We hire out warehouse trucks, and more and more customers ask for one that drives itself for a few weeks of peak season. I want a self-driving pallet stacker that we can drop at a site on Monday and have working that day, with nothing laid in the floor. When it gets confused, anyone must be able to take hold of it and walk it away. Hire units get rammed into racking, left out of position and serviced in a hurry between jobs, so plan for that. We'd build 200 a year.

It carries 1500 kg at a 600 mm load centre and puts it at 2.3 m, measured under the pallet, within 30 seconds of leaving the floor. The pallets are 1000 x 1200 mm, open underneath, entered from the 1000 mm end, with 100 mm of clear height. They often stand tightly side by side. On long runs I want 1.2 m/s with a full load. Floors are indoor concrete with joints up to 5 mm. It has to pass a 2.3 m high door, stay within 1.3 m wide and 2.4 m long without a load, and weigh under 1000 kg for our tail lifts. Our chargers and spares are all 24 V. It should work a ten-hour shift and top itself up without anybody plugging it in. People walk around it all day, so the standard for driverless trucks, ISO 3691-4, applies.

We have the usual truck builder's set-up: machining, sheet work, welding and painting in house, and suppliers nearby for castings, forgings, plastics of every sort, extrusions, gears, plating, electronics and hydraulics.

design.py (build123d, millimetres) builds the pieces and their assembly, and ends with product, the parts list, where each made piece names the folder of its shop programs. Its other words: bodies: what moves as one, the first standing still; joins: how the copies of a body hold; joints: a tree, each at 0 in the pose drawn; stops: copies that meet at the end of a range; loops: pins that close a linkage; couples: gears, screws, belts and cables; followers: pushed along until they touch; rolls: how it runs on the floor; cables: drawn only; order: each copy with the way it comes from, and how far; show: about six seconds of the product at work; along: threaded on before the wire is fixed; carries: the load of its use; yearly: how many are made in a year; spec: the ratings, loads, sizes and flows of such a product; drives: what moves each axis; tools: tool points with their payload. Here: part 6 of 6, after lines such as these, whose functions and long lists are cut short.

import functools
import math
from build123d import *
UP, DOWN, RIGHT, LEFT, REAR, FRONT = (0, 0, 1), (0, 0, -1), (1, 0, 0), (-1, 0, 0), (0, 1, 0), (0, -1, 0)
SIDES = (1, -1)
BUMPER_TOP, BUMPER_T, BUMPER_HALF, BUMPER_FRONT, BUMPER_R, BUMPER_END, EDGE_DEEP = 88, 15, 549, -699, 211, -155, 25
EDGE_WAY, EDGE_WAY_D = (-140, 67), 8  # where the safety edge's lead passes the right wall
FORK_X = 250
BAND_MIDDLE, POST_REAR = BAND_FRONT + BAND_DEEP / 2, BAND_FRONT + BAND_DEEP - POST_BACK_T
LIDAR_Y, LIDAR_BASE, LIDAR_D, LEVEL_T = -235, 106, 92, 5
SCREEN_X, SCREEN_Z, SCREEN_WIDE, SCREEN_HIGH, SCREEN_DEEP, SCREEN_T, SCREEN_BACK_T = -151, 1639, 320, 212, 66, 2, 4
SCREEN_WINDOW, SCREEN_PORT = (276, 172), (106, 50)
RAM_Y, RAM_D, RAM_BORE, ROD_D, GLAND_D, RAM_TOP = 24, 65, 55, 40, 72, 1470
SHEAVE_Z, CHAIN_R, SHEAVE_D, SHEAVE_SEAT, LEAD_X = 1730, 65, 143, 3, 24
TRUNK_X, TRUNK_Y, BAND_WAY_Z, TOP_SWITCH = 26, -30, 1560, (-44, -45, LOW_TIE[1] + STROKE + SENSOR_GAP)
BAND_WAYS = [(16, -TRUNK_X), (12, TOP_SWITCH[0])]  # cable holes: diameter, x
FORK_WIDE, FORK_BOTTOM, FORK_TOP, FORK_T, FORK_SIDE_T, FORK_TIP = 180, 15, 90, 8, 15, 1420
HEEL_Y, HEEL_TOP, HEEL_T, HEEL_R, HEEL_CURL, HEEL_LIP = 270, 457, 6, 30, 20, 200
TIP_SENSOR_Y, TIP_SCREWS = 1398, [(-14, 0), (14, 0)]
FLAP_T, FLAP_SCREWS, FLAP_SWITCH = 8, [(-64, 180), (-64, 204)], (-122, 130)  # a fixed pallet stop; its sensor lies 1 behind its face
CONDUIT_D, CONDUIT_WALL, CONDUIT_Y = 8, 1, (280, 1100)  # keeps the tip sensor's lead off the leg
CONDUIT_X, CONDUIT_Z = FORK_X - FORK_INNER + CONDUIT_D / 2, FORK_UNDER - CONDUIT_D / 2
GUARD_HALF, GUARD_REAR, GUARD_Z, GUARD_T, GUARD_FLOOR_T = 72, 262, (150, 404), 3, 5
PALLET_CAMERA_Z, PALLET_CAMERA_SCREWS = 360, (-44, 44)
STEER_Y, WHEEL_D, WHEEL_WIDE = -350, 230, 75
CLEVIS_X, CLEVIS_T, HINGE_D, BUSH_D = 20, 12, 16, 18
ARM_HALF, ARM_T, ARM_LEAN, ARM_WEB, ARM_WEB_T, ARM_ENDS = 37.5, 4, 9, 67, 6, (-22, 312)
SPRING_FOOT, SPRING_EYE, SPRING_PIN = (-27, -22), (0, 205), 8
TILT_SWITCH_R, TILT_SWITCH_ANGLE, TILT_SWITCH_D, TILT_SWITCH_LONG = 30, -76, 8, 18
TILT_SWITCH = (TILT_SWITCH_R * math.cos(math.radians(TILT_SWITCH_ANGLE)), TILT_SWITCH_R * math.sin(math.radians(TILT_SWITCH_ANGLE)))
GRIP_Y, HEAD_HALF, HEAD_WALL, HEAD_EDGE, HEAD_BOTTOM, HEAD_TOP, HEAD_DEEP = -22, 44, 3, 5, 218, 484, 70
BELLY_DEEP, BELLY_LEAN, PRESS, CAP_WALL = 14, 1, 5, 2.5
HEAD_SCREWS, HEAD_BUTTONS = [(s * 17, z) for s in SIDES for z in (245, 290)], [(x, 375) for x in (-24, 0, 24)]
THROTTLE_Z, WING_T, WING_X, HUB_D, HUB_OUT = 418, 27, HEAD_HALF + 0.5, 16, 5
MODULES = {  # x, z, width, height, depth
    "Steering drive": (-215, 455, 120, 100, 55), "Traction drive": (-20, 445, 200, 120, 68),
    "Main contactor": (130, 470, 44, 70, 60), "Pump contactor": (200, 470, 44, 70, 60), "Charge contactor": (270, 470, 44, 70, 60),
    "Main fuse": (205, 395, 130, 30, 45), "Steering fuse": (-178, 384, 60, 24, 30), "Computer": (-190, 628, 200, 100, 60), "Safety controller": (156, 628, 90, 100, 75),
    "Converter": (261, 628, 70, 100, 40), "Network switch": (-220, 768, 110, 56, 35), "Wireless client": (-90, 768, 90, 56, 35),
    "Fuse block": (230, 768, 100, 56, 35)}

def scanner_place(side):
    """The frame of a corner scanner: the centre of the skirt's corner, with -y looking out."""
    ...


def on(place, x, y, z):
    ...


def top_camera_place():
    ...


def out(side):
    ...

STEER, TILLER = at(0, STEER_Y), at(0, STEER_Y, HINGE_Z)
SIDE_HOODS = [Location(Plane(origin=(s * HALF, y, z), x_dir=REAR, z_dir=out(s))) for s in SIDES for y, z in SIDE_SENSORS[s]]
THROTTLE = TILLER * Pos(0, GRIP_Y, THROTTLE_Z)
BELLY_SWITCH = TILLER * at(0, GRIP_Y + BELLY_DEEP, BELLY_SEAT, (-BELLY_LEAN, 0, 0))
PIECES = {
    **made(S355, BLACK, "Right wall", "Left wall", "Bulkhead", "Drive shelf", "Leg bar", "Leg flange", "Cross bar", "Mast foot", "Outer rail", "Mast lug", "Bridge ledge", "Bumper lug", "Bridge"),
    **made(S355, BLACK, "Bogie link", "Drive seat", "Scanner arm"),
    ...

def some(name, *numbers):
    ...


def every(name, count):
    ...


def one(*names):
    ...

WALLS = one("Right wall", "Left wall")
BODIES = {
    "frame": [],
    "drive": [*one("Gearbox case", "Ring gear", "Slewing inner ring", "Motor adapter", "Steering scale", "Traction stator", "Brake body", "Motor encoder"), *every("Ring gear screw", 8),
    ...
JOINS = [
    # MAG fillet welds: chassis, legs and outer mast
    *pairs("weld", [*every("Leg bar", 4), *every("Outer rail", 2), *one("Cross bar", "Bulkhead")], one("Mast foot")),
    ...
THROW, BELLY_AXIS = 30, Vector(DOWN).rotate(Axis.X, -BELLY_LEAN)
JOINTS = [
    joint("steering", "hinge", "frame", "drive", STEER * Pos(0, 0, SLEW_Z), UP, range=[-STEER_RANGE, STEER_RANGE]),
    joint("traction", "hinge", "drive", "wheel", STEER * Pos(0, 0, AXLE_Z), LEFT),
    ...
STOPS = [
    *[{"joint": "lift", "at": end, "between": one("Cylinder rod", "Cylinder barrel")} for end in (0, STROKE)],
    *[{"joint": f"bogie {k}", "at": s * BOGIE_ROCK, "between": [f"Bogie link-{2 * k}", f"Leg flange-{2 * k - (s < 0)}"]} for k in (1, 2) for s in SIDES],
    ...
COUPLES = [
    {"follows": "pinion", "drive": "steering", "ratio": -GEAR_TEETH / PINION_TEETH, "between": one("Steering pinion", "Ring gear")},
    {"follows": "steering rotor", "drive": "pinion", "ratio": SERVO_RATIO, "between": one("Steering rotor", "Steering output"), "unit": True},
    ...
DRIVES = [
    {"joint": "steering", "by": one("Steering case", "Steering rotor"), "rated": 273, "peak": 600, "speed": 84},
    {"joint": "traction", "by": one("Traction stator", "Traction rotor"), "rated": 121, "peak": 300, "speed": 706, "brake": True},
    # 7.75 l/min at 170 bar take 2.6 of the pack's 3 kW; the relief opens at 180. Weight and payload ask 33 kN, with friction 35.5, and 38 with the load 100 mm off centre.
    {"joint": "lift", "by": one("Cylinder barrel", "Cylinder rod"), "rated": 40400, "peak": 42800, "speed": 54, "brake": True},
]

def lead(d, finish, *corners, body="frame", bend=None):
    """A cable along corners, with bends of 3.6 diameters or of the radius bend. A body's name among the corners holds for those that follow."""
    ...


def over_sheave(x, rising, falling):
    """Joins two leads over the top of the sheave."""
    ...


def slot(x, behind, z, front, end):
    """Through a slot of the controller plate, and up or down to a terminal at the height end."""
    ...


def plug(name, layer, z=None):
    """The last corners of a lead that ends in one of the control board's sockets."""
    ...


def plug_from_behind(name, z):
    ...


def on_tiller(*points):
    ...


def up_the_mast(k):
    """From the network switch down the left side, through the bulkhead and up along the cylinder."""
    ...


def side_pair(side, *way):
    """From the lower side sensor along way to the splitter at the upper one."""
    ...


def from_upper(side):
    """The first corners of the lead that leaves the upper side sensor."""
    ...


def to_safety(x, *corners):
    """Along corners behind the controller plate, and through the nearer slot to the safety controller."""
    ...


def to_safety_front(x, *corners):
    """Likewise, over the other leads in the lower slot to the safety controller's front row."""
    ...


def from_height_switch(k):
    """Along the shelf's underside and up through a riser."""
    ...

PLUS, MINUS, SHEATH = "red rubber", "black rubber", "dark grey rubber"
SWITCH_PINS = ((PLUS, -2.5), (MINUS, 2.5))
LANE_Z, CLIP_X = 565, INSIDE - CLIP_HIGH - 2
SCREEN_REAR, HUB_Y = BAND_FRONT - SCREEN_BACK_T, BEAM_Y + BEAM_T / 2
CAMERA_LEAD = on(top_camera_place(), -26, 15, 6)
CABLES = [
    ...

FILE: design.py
    lead(3, SHEATH, *to_safety(187, (BUMPER_HALF + 8, BUMPER_END, BUMPER_TOP - 8), (BUMPER_HALF + 8, EDGE_WAY[0], BUMPER_TOP - 8), (530, *EDGE_WAY), (380, *EDGE_WAY), (196, -175, EDGE_WAY[1]),
                               (196, -175, 310), (196, -444, 310), (196, -444, 380), (187, -444, 460))),
    *[lead(4, SHEATH, *to_safety_front(x, *from_height_switch(k), (x, -465, 490))) for k, x in enumerate((170.5, 159.5))],
    side_pair(1, (388, -200, 236), (378, -120, 236), (378, -120, 400), (388, -95, 460)),
    side_pair(-1, (-388, -300, 258), (-380, -225, 258), (-380, -225, 370), *[(-CLIP_X, y, z) for y, z in ((-267, 400), (-267, 509.5))]),
    lead(4, SHEATH, *from_upper(1), (CLIP_X, -95, 557), (CLIP_X, -245, 557), (241, -245, 563), (241, -450, 563), *slot(241, -450, 534, -509, LANE_Z), *plug("side right", -509, LANE_Z)),
    lead(4, SHEATH, *from_upper(-1), (-CLIP_X, -95, 760), (-CLIP_X, -260, 760), (-330, -464, 760), *plug_from_behind("side left", 760)),
    # tiller
    lead(6, SHEATH, *on_tiller((0, -28, THROTTLE_Z - 19), (0, -28, 370), (14, 4, 290), (14, 18, 200), (14, 18, 150), (13, -14, 45)), "clevis", *on_tiller((11, -14, -8), (1, -2, -36), (1, -2, -120)),
         "frame", (1, STEER_Y - 2, 764), *plug_from_behind("tiller", 764), body="tiller"),
    lead(3, SHEATH, *on_tiller((CLEVIS_X + CLEVIS_T - TILT_SWITCH_LONG, *TILT_SWITCH), (-3, 3.5, TILT_SWITCH[1]), (-3, 3.5, -120)),
         "frame", *to_safety(122, (-3, STEER_Y + 3, 755), (122, -400, 755), (122, -458, 755)), body="clevis"),
    *[lead(2, core, on(BELLY_SWITCH, pin, 0, -28.8), on(THROTTLE, pin, BELLY_DEEP - 1, 19), body="tiller") for core, pin in SWITCH_PINS],
    *[lead(2, core, *on_tiller((x + pin, GRIP_Y + HEAD_DEEP - 28.8, z), (x / 2 + pin, -10, z), (x / 2 + pin, -10, THROTTLE_Z - 19)), body="tiller") for x, z in HEAD_BUTTONS for core, pin in SWITCH_PINS],
    # mast and post
    lead(6, MINUS, *up_the_mast(1), (-TRUNK_X, TRUNK_Y, BAND_WAY_Z), (-TRUNK_X, BAND_MIDDLE, BAND_WAY_Z), (-TRUNK_X, BAND_MIDDLE, 1684), (-TRUNK_X, SCREEN_REAR, 1684)),
    lead(4, MINUS, *[(TOP_SWITCH[0], y, z) for y, z in ((TOP_SWITCH[1], TOP_SWITCH[2] + 80), (TOP_SWITCH[1], BAND_WAY_Z), (BAND_MIDDLE, BAND_WAY_Z), (BAND_MIDDLE, 1679), (SCREEN_REAR, 1679))]),
    lead(5, MINUS, (-34, SCREEN_REAR, 1700), (-34, BAND_MIDDLE, 1700), (-30, BAND_MIDDLE, 1881), (-30, LIDAR_Y + LIDAR_BASE / 2 + 22, 1881)),
    lead(4, MINUS, (-62, SCREEN_REAR, 1700), (-62, BAND_MIDDLE, 1700), (-66, BAND_MIDDLE, 1880), (-66, -294, 1880), (-26, -294, 1874), CAMERA_LEAD),
    # carriage and forks
    # The tensioner keeps this cable in its groove with 30 N, and the slack loop behind its clamp gives what the chain stretches.
    over_sheave(LEAD_X, lead(6, MINUS, *up_the_mast(0), (TRUNK_X, TRUNK_Y, 1535), (LEAD_X, RAM_Y - CHAIN_R, 1590), (LEAD_X, RAM_Y - CHAIN_R, 1610)),
                lead(6, MINUS, (LEAD_X, RAM_Y + CHAIN_R, 340), (LEAD_X, RAM_Y + CHAIN_R, 205), (LEAD_X, 133, 205), (LEAD_X, 133, 300), (-15, HUB_Y, 300), (-15, HUB_Y, 216), body="carriage")),
    lead(5, MINUS, (10, HUB_Y, 216), (10, HUB_Y, PALLET_CAMERA_Z), (10, GUARD_REAR - GUARD_T - 36, PALLET_CAMERA_Z), body="carriage"),
    *[lead(4, MINUS, *[(s * x, y, z) for x, y, z in corners], body="carriage") for s in SIDES for corners in (
        ((40, HUB_Y, 208), (128, HUB_Y, 208), (128, 205, 208), (128, 205, FLAP_SWITCH[1]), (128, HEEL_Y + FLAP_T - 36, FLAP_SWITCH[1])),
        ((40, HUB_Y, 196), (CONDUIT_X, HUB_Y, 196), (CONDUIT_X, 190, 196), (CONDUIT_X, 190, CONDUIT_Z), (CONDUIT_X, CONDUIT_Y[1] + 20, CONDUIT_Z), (FORK_X, 1250, 74), (FORK_X, TIP_SENSOR_Y - 16, 74)))],
]


# ---------------------------------------------------------------- order of assembly

def put(copies, way=None, travel=60):
    return {"put": copies, **({"from": list(way), "travel": travel} if way else {})}


def put_by(copies, *moves):
    return {"put": copies, "path": [list(move) for move in moves]}


def each_side(names, travel, inward=False):
    """One step for the copies on the right and one for those on the left."""
    half = len(names) // 2
    return [put(part, out(-s if inward else s), travel) for s, part in zip(SIDES, (names[:half], names[half:]))]


def group(name, steps, way, travel):
    return [{"group": name, "steps": steps}, put([f"@{name}"], way, travel)]


def way_of(place, x, y, z):
    return Vector(on(place, x, y, z)) - place.position


def bearing(name, *numbers):
    return [*some(f"{name} inner", *numbers), *some(f"{name} outer", *numbers)]


def fit_rollers(right, left):
    return [put(copies, out(s), 60) for s, numbers in zip(SIDES, (right, left))
            for copies in (*[bearing("Mast roller", k) for k in numbers], *[some(name, *numbers) for name in ("Roller circlip", "Guide shim", "Guide button")])]


def fit_switch(name, moving, way, k=1):
    return [put([f"{name} body-{k}", f"{name} {moving}-{k}"], way, 80), put([f"{name} nut-{k}"], -Vector(way), 50)]


def fit_load_roller(k):
    steps = [put([f"Load roller-{k}", f"Load tread-{k}"]), put(bearing("Load bearing", 2 * k), RIGHT, 30), put([f"Load spacer-{k}"], LEFT, 70), put(bearing("Load bearing", 2 * k - 1), LEFT, 30)]
    return [put([f"Load axle-{k}"], LEFT, 30), put([f"Load shim-{2 * k - 1}"], LEFT, 100), *group(f"load roller {k}", steps, LEFT, 100), put([f"Load shim-{2 * k}"], LEFT, 30)]


def fit_bogie(k):
    """The bogie is built on the bench; it drops into the leg and slides its tails in between the flanges."""
    steps = [put([f"Bogie link-{2 * k - 1}"]), *fit_load_roller(2 * k - 1), *fit_load_roller(2 * k), put([f"Bogie link-{2 * k}"], LEFT, 30),
             *each_side(some("Bogie bush", 2 * k - 1, 2 * k), 20), put(some("Axle pin", *range(4 * k - 3, 4 * k + 1)), UP, 50)]
    side = SIDES[k - 1]
    return [{"group": f"bogie {k}", "steps": steps}, put_by([f"@bogie {k}"], (0, 25, 0), (0, 0, 100)), put([f"Bogie pin-{k}"], out(side), 160), put([f"Bogie circlip-{k}"], out(-side), 20)]


def fit_anchor(k, name):
    return [*group(f"anchor {k}", [put(one(name)), put([f"Anchor lock nut-{k}"], DOWN, 120)], UP, 400), put([f"Anchor nut-{k}"], DOWN, 80), put([f"Anchor pin-{k}"], LEFT, 30)]


def fit_fork(k):
    side = SIDES[k - 1]
    steps = [put([f"Fork top-{k}"]), *each_side(some("Fork side", 2 * k - 1, 2 * k), 30), put([f"Fork heel-{k}"], UP, 400), put([f"Fork nose-{k}"], DOWN), put([f"Fork conduit-{k}"], DOWN, 80),
             put([f"Tip sensor-{k}"], REAR), put(some("Tip screw", 2 * k - 1, 2 * k), UP, 30), put([f"Pallet flap-{k}"], REAR, 1200), put(some("Flap screw", 2 * k - 1, 2 * k), REAR, 30),
             put([f"Pallet switch-{k}"], REAR, 50), put([f"Pallet switch nut-{k}"], FRONT, 40)]
    return group("right fork" if side > 0 else "left fork", steps, UP, 3000)


# Each weldment is coated before anything is fitted to it
# Service: press the disconnect. The orange cover comes off after four screws and bares the controls, the fuses, the oil filler and, at the left, the battery's plug,
# which is pulled first; the brake's hand release is reached over it. The signal leads of deck and tiller unplug at the controller plate. Six more screws, all ahead
# of the deck, free bridge, deck and tiller, which rise as one on the disconnect's loops, whose dead lugs then lie open, and bare the motors.
# With the rear strip off, a floor crane reaches in under the screen and takes the battery by its eyes, up and forward, with its leads and plug.
# Drive wheel, castors and pinion are changed from below; a bogie comes out whole after one circlip.
ORDER = [
    # the welded chassis
    put(one("Mast foot")), put(every("Leg bar", 4), DOWN, 80), put(some("Leg flange", 2, 4), DOWN, 80), put(some("Leg flange", 1, 3), DOWN, 40), put(one("Cross bar"), DOWN, 80),
    put(one("Scanner arm"), REAR), put(every("Outer rail", 2), UP, 30),
    put(one("Bulkhead"), FRONT), *each_side(every("Mast lug", 2), 40), *each_side(WALLS, 40), put(one("Drive shelf"), FRONT, 560), put(["Drive seat-1", *every("Castor stool", 2)], DOWN, 340),
    put(one("Upper skirt"), FRONT, 200), put(one("Lower skirt"), FRONT, 200), put(every("Bridge ledge", 2), UP, 120), *each_side(every("Bumper lug", 4), 40), put(some("Bumper lug", 5, 6), FRONT),
    *[put([f"{name}-{k}"], way_of(scanner_place(s), 0, -1, 0), 130) for name in ("Scanner roof", "Scanner hood") for k, s in enumerate(SIDES, 1)],
    # wheels
    *fit_bogie(1), *fit_bogie(2), put(["Scanner-3"], UP, 120), put(every("Rear scanner screw", 4), DOWN, 25),
    *[put([f"Castor {part}-{k}" for part in ("plate", "fork", "wheel")], DOWN, 220) for k in (1, 2)], put(every("Castor screw", 8), DOWN, 30),
    put(one("Speaker"), DOWN, 340), put(every("Speaker screw", 2), DOWN, 30),
    put(every("Height switch", 2), FRONT, 30), put(every("Height switch nut", 2), FRONT, 70),
    # drive and steering
    put(every("Steering post", 2), DOWN),
    *group("drive", [put(one("Gearbox case", "Gearbox output", "Gearbox lay shaft", "Gearbox input")), put(one("Wheel rim", "Wheel tyre"), LEFT, 150), put(every("Wheel screw", 5), LEFT, 80),
                     put(one("Ring gear"), UP, 90), put(one("Slewing inner ring", "Slewing outer ring"), UP), put(every("Ring gear screw", 8), UP, 90)], DOWN, 380),
    put(every("Slewing screw", 6), UP, 50), put(one("Motor adapter"), UP, 600), put(every("Adapter screw", 4), UP, 50), put(one("Steering scale"), UP),
    put(one("Traction stator", "Traction rotor"), UP, 650), put(every("Motor screw", 4), UP, 40),
    put(one("Brake body", "Brake disc"), UP, 350), put(every("Brake screw", 3), UP, 80), put(one("Motor encoder"), UP, 300), put(every("Encoder screw", 2), UP, 30),
    *group("servo", [put(one("Steering case", "Steering output", "Steering rotor")), put(one("Pinion key"), RIGHT)], UP, 650), put(every("Servo screw", 4), UP, 40),
    put(one("Steering pinion"), DOWN, 320), put(one("Pinion washer"), DOWN, 300), put(one("Pinion screw"), DOWN, 30), put(one("Zero switch"), UP, 100), put(one("Zero switch nut"), UP, 30),
    put(["Steering reader-1", *every("Cleat", 2)], UP), put([*every("Reader screw", 2), *every("Cleat screw", 4)], UP, 30),
    # mast
    put(one("Cylinder barrel", "Cylinder rod"), UP, 1800), put(one("Height encoder"), REAR, 120), put(every("Height encoder screw", 2), UP, 30),
    *group("mast", [
        put(one("Top tie")), put(every("Inner rail", 2), DOWN), put(every("Crosshead cheek", 2), REAR, 130), put(one("Crosshead plate"), REAR, 90), put(one("Bottom tie"), FRONT),
        *each_side(every("Roller stub", 4), 30), *fit_rollers((1, 2), (3, 4)),
        *group("carriage", [
            put(one("Lower beam")), put(every("Carriage plate", 2), FRONT), put(one("Upper beam"), REAR), put(every("Carriage ear", 4), REAR), put(one("Anchor lug", "Wire arm"), FRONT, 220),
            put(one("Camera guard"), REAR, 110), put(one("Guard floor"), DOWN, 80), *each_side(some("Roller stub", 5, 6, 7, 8), 30), *fit_rollers((5, 6), (7, 8)),
            put(one("Wire end"), DOWN, 30), put_by(one("Pallet camera"), (0, -6, 0), (0, 0, 160)), put(every("Pallet camera screw", 2), REAR, 30),
            put(one("Carriage hub"), FRONT, 220), put(every("Hub screw", 2), UP, 30), put(one("Cable tensioner"), UP), *fit_anchor(2, "Chain adjuster")], DOWN, 450)], UP, 1850),
    put(one("Rod washer"), REAR), put(one("Rod screw"), UP, 40), {"put": every("Cable tie", 3), "in_place": "tied"},
    *group("sheave", [put(one("Sheave")), put(bearing("Sheave bearing", 1), LEFT, 30), put(one("Sheave spacer"), RIGHT), put(bearing("Sheave bearing", 2), RIGHT, 30)], REAR, 150),
    put(every("Sheave shim", 2), REAR, 100), put(one("Sheave pin"), LEFT, 130), put(one("Sheave washer"), RIGHT, 40), put(one("Sheave nut"), RIGHT, 40), put(one("Keeper pin"), LEFT, 110),
    # band and post
    *group("band", [
        put(one("Band")), *each_side(every("Band end", 2), 30), put(every("Band lug", 2), REAR), put(["Anchor bracket-1", *every("Band ear", 2)], DOWN), put(one("Cylinder stay"), REAR), put(one("Post"), UP), put(one("Post back"), REAR),
        put(one("Head shelf"), UP), put(one("Head gusset"), FRONT, 220), put(one("Camera hood"), FRONT), put(one("Screen back"), FRONT), put(one("Large band grommet", "Small band grommet"), REAR, 20),
        *[put_by([f"{size} band grommet-2"], (0, 0, 55), (SCREEN_X + SCREEN_PORT[0] - x, 0, 0), (0, -80, 0)) for size, (_, x) in zip(("Large", "Small"), BAND_WAYS)], *fit_anchor(1, "Chain anchor"),
        put(every("Cable gland", 2), UP, 30), put(one("Screen"), FRONT), put(every("Screen screw", 4), REAR, 70), put(one("Screen case"), FRONT, 80),
        put(some("Case screw", 1, 3), UP, 30), put(some("Case screw", 2, 4), DOWN, 30)], FRONT, 200),
    put(every("Band pin", 2), REAR), put(every("Band screw", 6), REAR), put(one("Hoop"), REAR, 120), put(every("Hoop nut", 2), FRONT, 30),
    put(one("Top switch"), DOWN, 100), put(one("Top switch nut"), DOWN),
    put(every("Shelf grommet", 2), UP, 20), put(one("Levelling plate"), UP), put(one("Lidar", "Lidar cap"), UP), put(every("Lidar screw", 4), DOWN, 40),
    put(one("Top camera"), way_of(top_camera_place(), 0, 0, -1), 80), *each_side(every("Top camera screw", 2), 30),
    # forks
    *fit_fork(1), *fit_fork(2), put(one("Fork shaft"), RIGHT, 900), put(every("Shaft pin", 2), UP),
    # sensors, hydraulics and electrics in the body
    *[step for k, place in enumerate(SIDE_HOODS, 1) for step in (*group(f"side sensor {k}", [put([f"Side hood-{k}"]), put([f"Side sensor-{k}"], way_of(place, *DOWN))], way_of(place, *UP), 60),
                                                                 put(some("Side hood screw", 2 * k - 1, 2 * k), way_of(place, *DOWN), 25))],
    *each_side(every("Wall clip", 4), 20, inward=True), *each_side(every("Clip screw", 4), 30), put(one("Wall grommet"), LEFT, 20),
    *group("charging block", [put(one("Charging block")), put(every("Charging strip", 2), RIGHT), put(every("Strip screw", 4), RIGHT), put(every("Strip washer", 4), LEFT, 30),
                              put(every("Strip nut", 4), LEFT, 30), put(some("Strip nut", 5, 6, 7, 8), LEFT, 30)], RIGHT, 60),
    put(every("Charging block sleeve", 2), RIGHT, 30), put(every("Charging block screw", 2), RIGHT, 30),
    put(one("Minus bar"), UP), put(every("Minus bar screw", 2), UP, 30), put(one("Battery socket"), FRONT, 300), put(every("Battery socket screw", 2), UP),
    put_by(one("Battery"), (0, 0, 550), (0, -600, 0)), put(every("Battery screw", 4), UP, 30), put(one("Power pack"), FRONT, 400), put(every("Pack screw", 2), RIGHT, 30),
    put(one("Rear strip"), UP), put(every("Rear strip screw", 2), FRONT, 30),

    # bridge, deck and tiller
    *group("bridge", [
        put(one("Bridge")), put(one("Tiller column"), UP), put(every("Column screw", 4), UP, 120), put(bearing("Tiller bearing", 1), DOWN, 30), put(one("Tiller spacer"), UP, 120),
        put(bearing("Tiller bearing", 2), UP, 45), put([*every("Long pillar", 2), *one("Short pillar", "Middle pillar")], UP, 120)], UP, 120),
    put(every("Bridge screw", 4), UP, 40),
    *group("deck", [
        put(one("Deck")), *[step for name, moving in (("Left stop", "head"), ("Key switch", "lock"), ("Selector", "knob"), ("Socket", "cap")) for step in fit_switch(name, moving, UP)],
        put(one("Right stop body", "Right stop plunger"), DOWN, 100), put(one("Right stop nut"), UP), put(one("Right stop head"), UP, 30), put(one("Blank plug"), UP, 30), put(one("Blank plug nut"), DOWN, 50)], UP, 150),
    put(every("Deck sleeve", 4), UP, 30), put(every("Deck screw", 4), UP, 30), put(one("Column collar"), UP, 30),
    *group("clevis", [
        put(one("Tiller spindle")), put(every("Clevis cheek", 2), UP), put(one("Swivel pin"), UP, 110), *each_side(every("Hinge bush", 2), 30), put(one("Tilt switch"), RIGHT, 40), put(one("Tilt switch nut"), LEFT, 12),
        put(one("Gas spring tube", "Gas spring rod"), FRONT), put(every("Short sleeve", 2), FRONT), put(one("Spring pin"), RIGHT, 80), put(some("Spring clip", 1, 2), FRONT, 30)], UP, 160),
    put(one("Spindle circlip"), DOWN, 45), put_by(one("Angle sensor case", "Angle sensor rotor"), (0, 0, -40), (0, -300, 0)), put(every("Angle sensor screw", 2), DOWN, 30), put(one("Angle set screw"), FRONT, 30),
    *group("arm", [put(one("Arm web")), *each_side(every("Arm side", 2), 30)], REAR, 130),
    put(one("Hinge pin"), LEFT, 100), put(one("Hinge circlip"), RIGHT, 20), *each_side(every("Stop pin", 2), 30),
    put(every("Long sleeve", 2), FRONT), put(one("Spring axle"), LEFT, 100), put(some("Spring clip", 3, 4), FRONT, 30),
    *group("head", [
        put(one("Rear shell")), *fit_switch("Belly switch", "plunger", -BELLY_AXIS), *[step for k in (1, 2, 3) for step in fit_switch("Push button", "cap", REAR, k)],
        *group("front shell", [
            put(one("Front shell")),
            *group("throttle", [put(one("Throttle case", "Throttle rotor")), put(one("Throttle shaft"), RIGHT, 120), *each_side(one("Right wing", "Left wing"), 40)], REAR, 80),
            put(every("Throttle screw", 2), REAR, 60)], FRONT, 130),
        put(every("Shell screw", 8), REAR, 90), put(one("Belly button"), -BELLY_AXIS), put(every("Belly screw", 2), BELLY_AXIS, 290)], Vector(UP).rotate(Axis.X, ARM_LEAN), 120),
    put(every("Head screw", 4), REAR, 40),
    # controls, guards and cover
    *group("controls", [put(one("Controller plate")), put(["Plate grommet-1", *every("Slot trim", 2)], FRONT, 20), put(one("Loop clamp"), REAR), put(every("Loop clamp screw", 2), REAR, 30),
                        put(one(*MODULES), FRONT, 80), put(every("Module screw", 2 * len(MODULES)), FRONT, 80), put(every("Board standoff", 4), FRONT, 80),
                        put(one("Control board"), FRONT, 80), put(every("Board screw", 4), FRONT, 80)], FRONT, 250),
    put(every("Plate foot screw", 2), UP, 25), put(every("Plate head screw", 2), UP, 30),
    *[put([f"Skirt grommet-{k}"], way_of(scanner_place(s), *FRONT), 30) for k, s in enumerate(SIDES, 1)],
    put(some("Scanner", 1, 2), DOWN, 330), put(every("Scanner screw", 8), UP, 30), put(one("Front panel"), FRONT), put(every("Panel screw", 4), FRONT, 30),
    *group("bumper", [put(one("Bumper plate")), put(one("Safety edge"), FRONT, 600)], FRONT, 700), put(every("Bumper screw", 6), DOWN, 50),
    put(one("Battery plug"), FRONT, 120),
    *group("cover", [put(one("Cover")), put(every("Cover strap", 4), REAR, 220)], FRONT, 350), *each_side(every("Cover screw", 4), 30),
]

LOAD_CENTRE, PAYLOAD = 600, 1500
product = {
    "name": "Autonomous pallet stacker, 1500 kg",
    "yearly": 200,
    "pieces": PIECES,
    "bodies": BODIES,
    "joins": JOINS,
    "joints": JOINTS,
    "stops": STOPS,
    "loops": [{"between": ["spring tube", "tiller"], "at": list(on(TILLER, 0, *SPRING_EYE)), "axis": list(RIGHT)}],
    "couples": COUPLES,
    "followers": [{"joint": "belly plunger", "between": one("Belly switch plunger", "Belly button"), "toward": -1}],
    "rolls": {"along": list(REAR), "driven_by": "traction",
              "wheels": [["traction", "Wheel tyre-1"], *[[f"load roller {k}", f"Load tread-{k}"] for k in range(1, 5)], *[[f"castor wheel {k}", f"Castor wheel-{k}"] for k in (1, 2)]]},
    "drives": DRIVES,
    "tools": [{"on": "Fork top-1", "at": [0, HEEL_Y + LOAD_CENTRE, FORK_TOP], "payload_kg": PAYLOAD}],
    "cables": CABLES,
    "order": ORDER,
    "show": [{"move": {"traction": 240}, "seconds": 1.2}, {"move": {"lift": 700}, "seconds": 1.6}, {"move": {"traction": 0}, "seconds": 1.2},
             {"move": {"lift": 0, "tilt": 50}, "seconds": 1.2}, {"move": {"steering": 60, "swivel": 60}, "seconds": 0.8}, {"move": {"steering": 0, "swivel": 0, "tilt": 0}, "seconds": 0.8}],
    "carries": [{"on": every("Fork top", 2), "newtons": round(PAYLOAD * 9.81)}],
    "spec": {"grams": 835000, "volts": 24, "run_hours": 10},
}
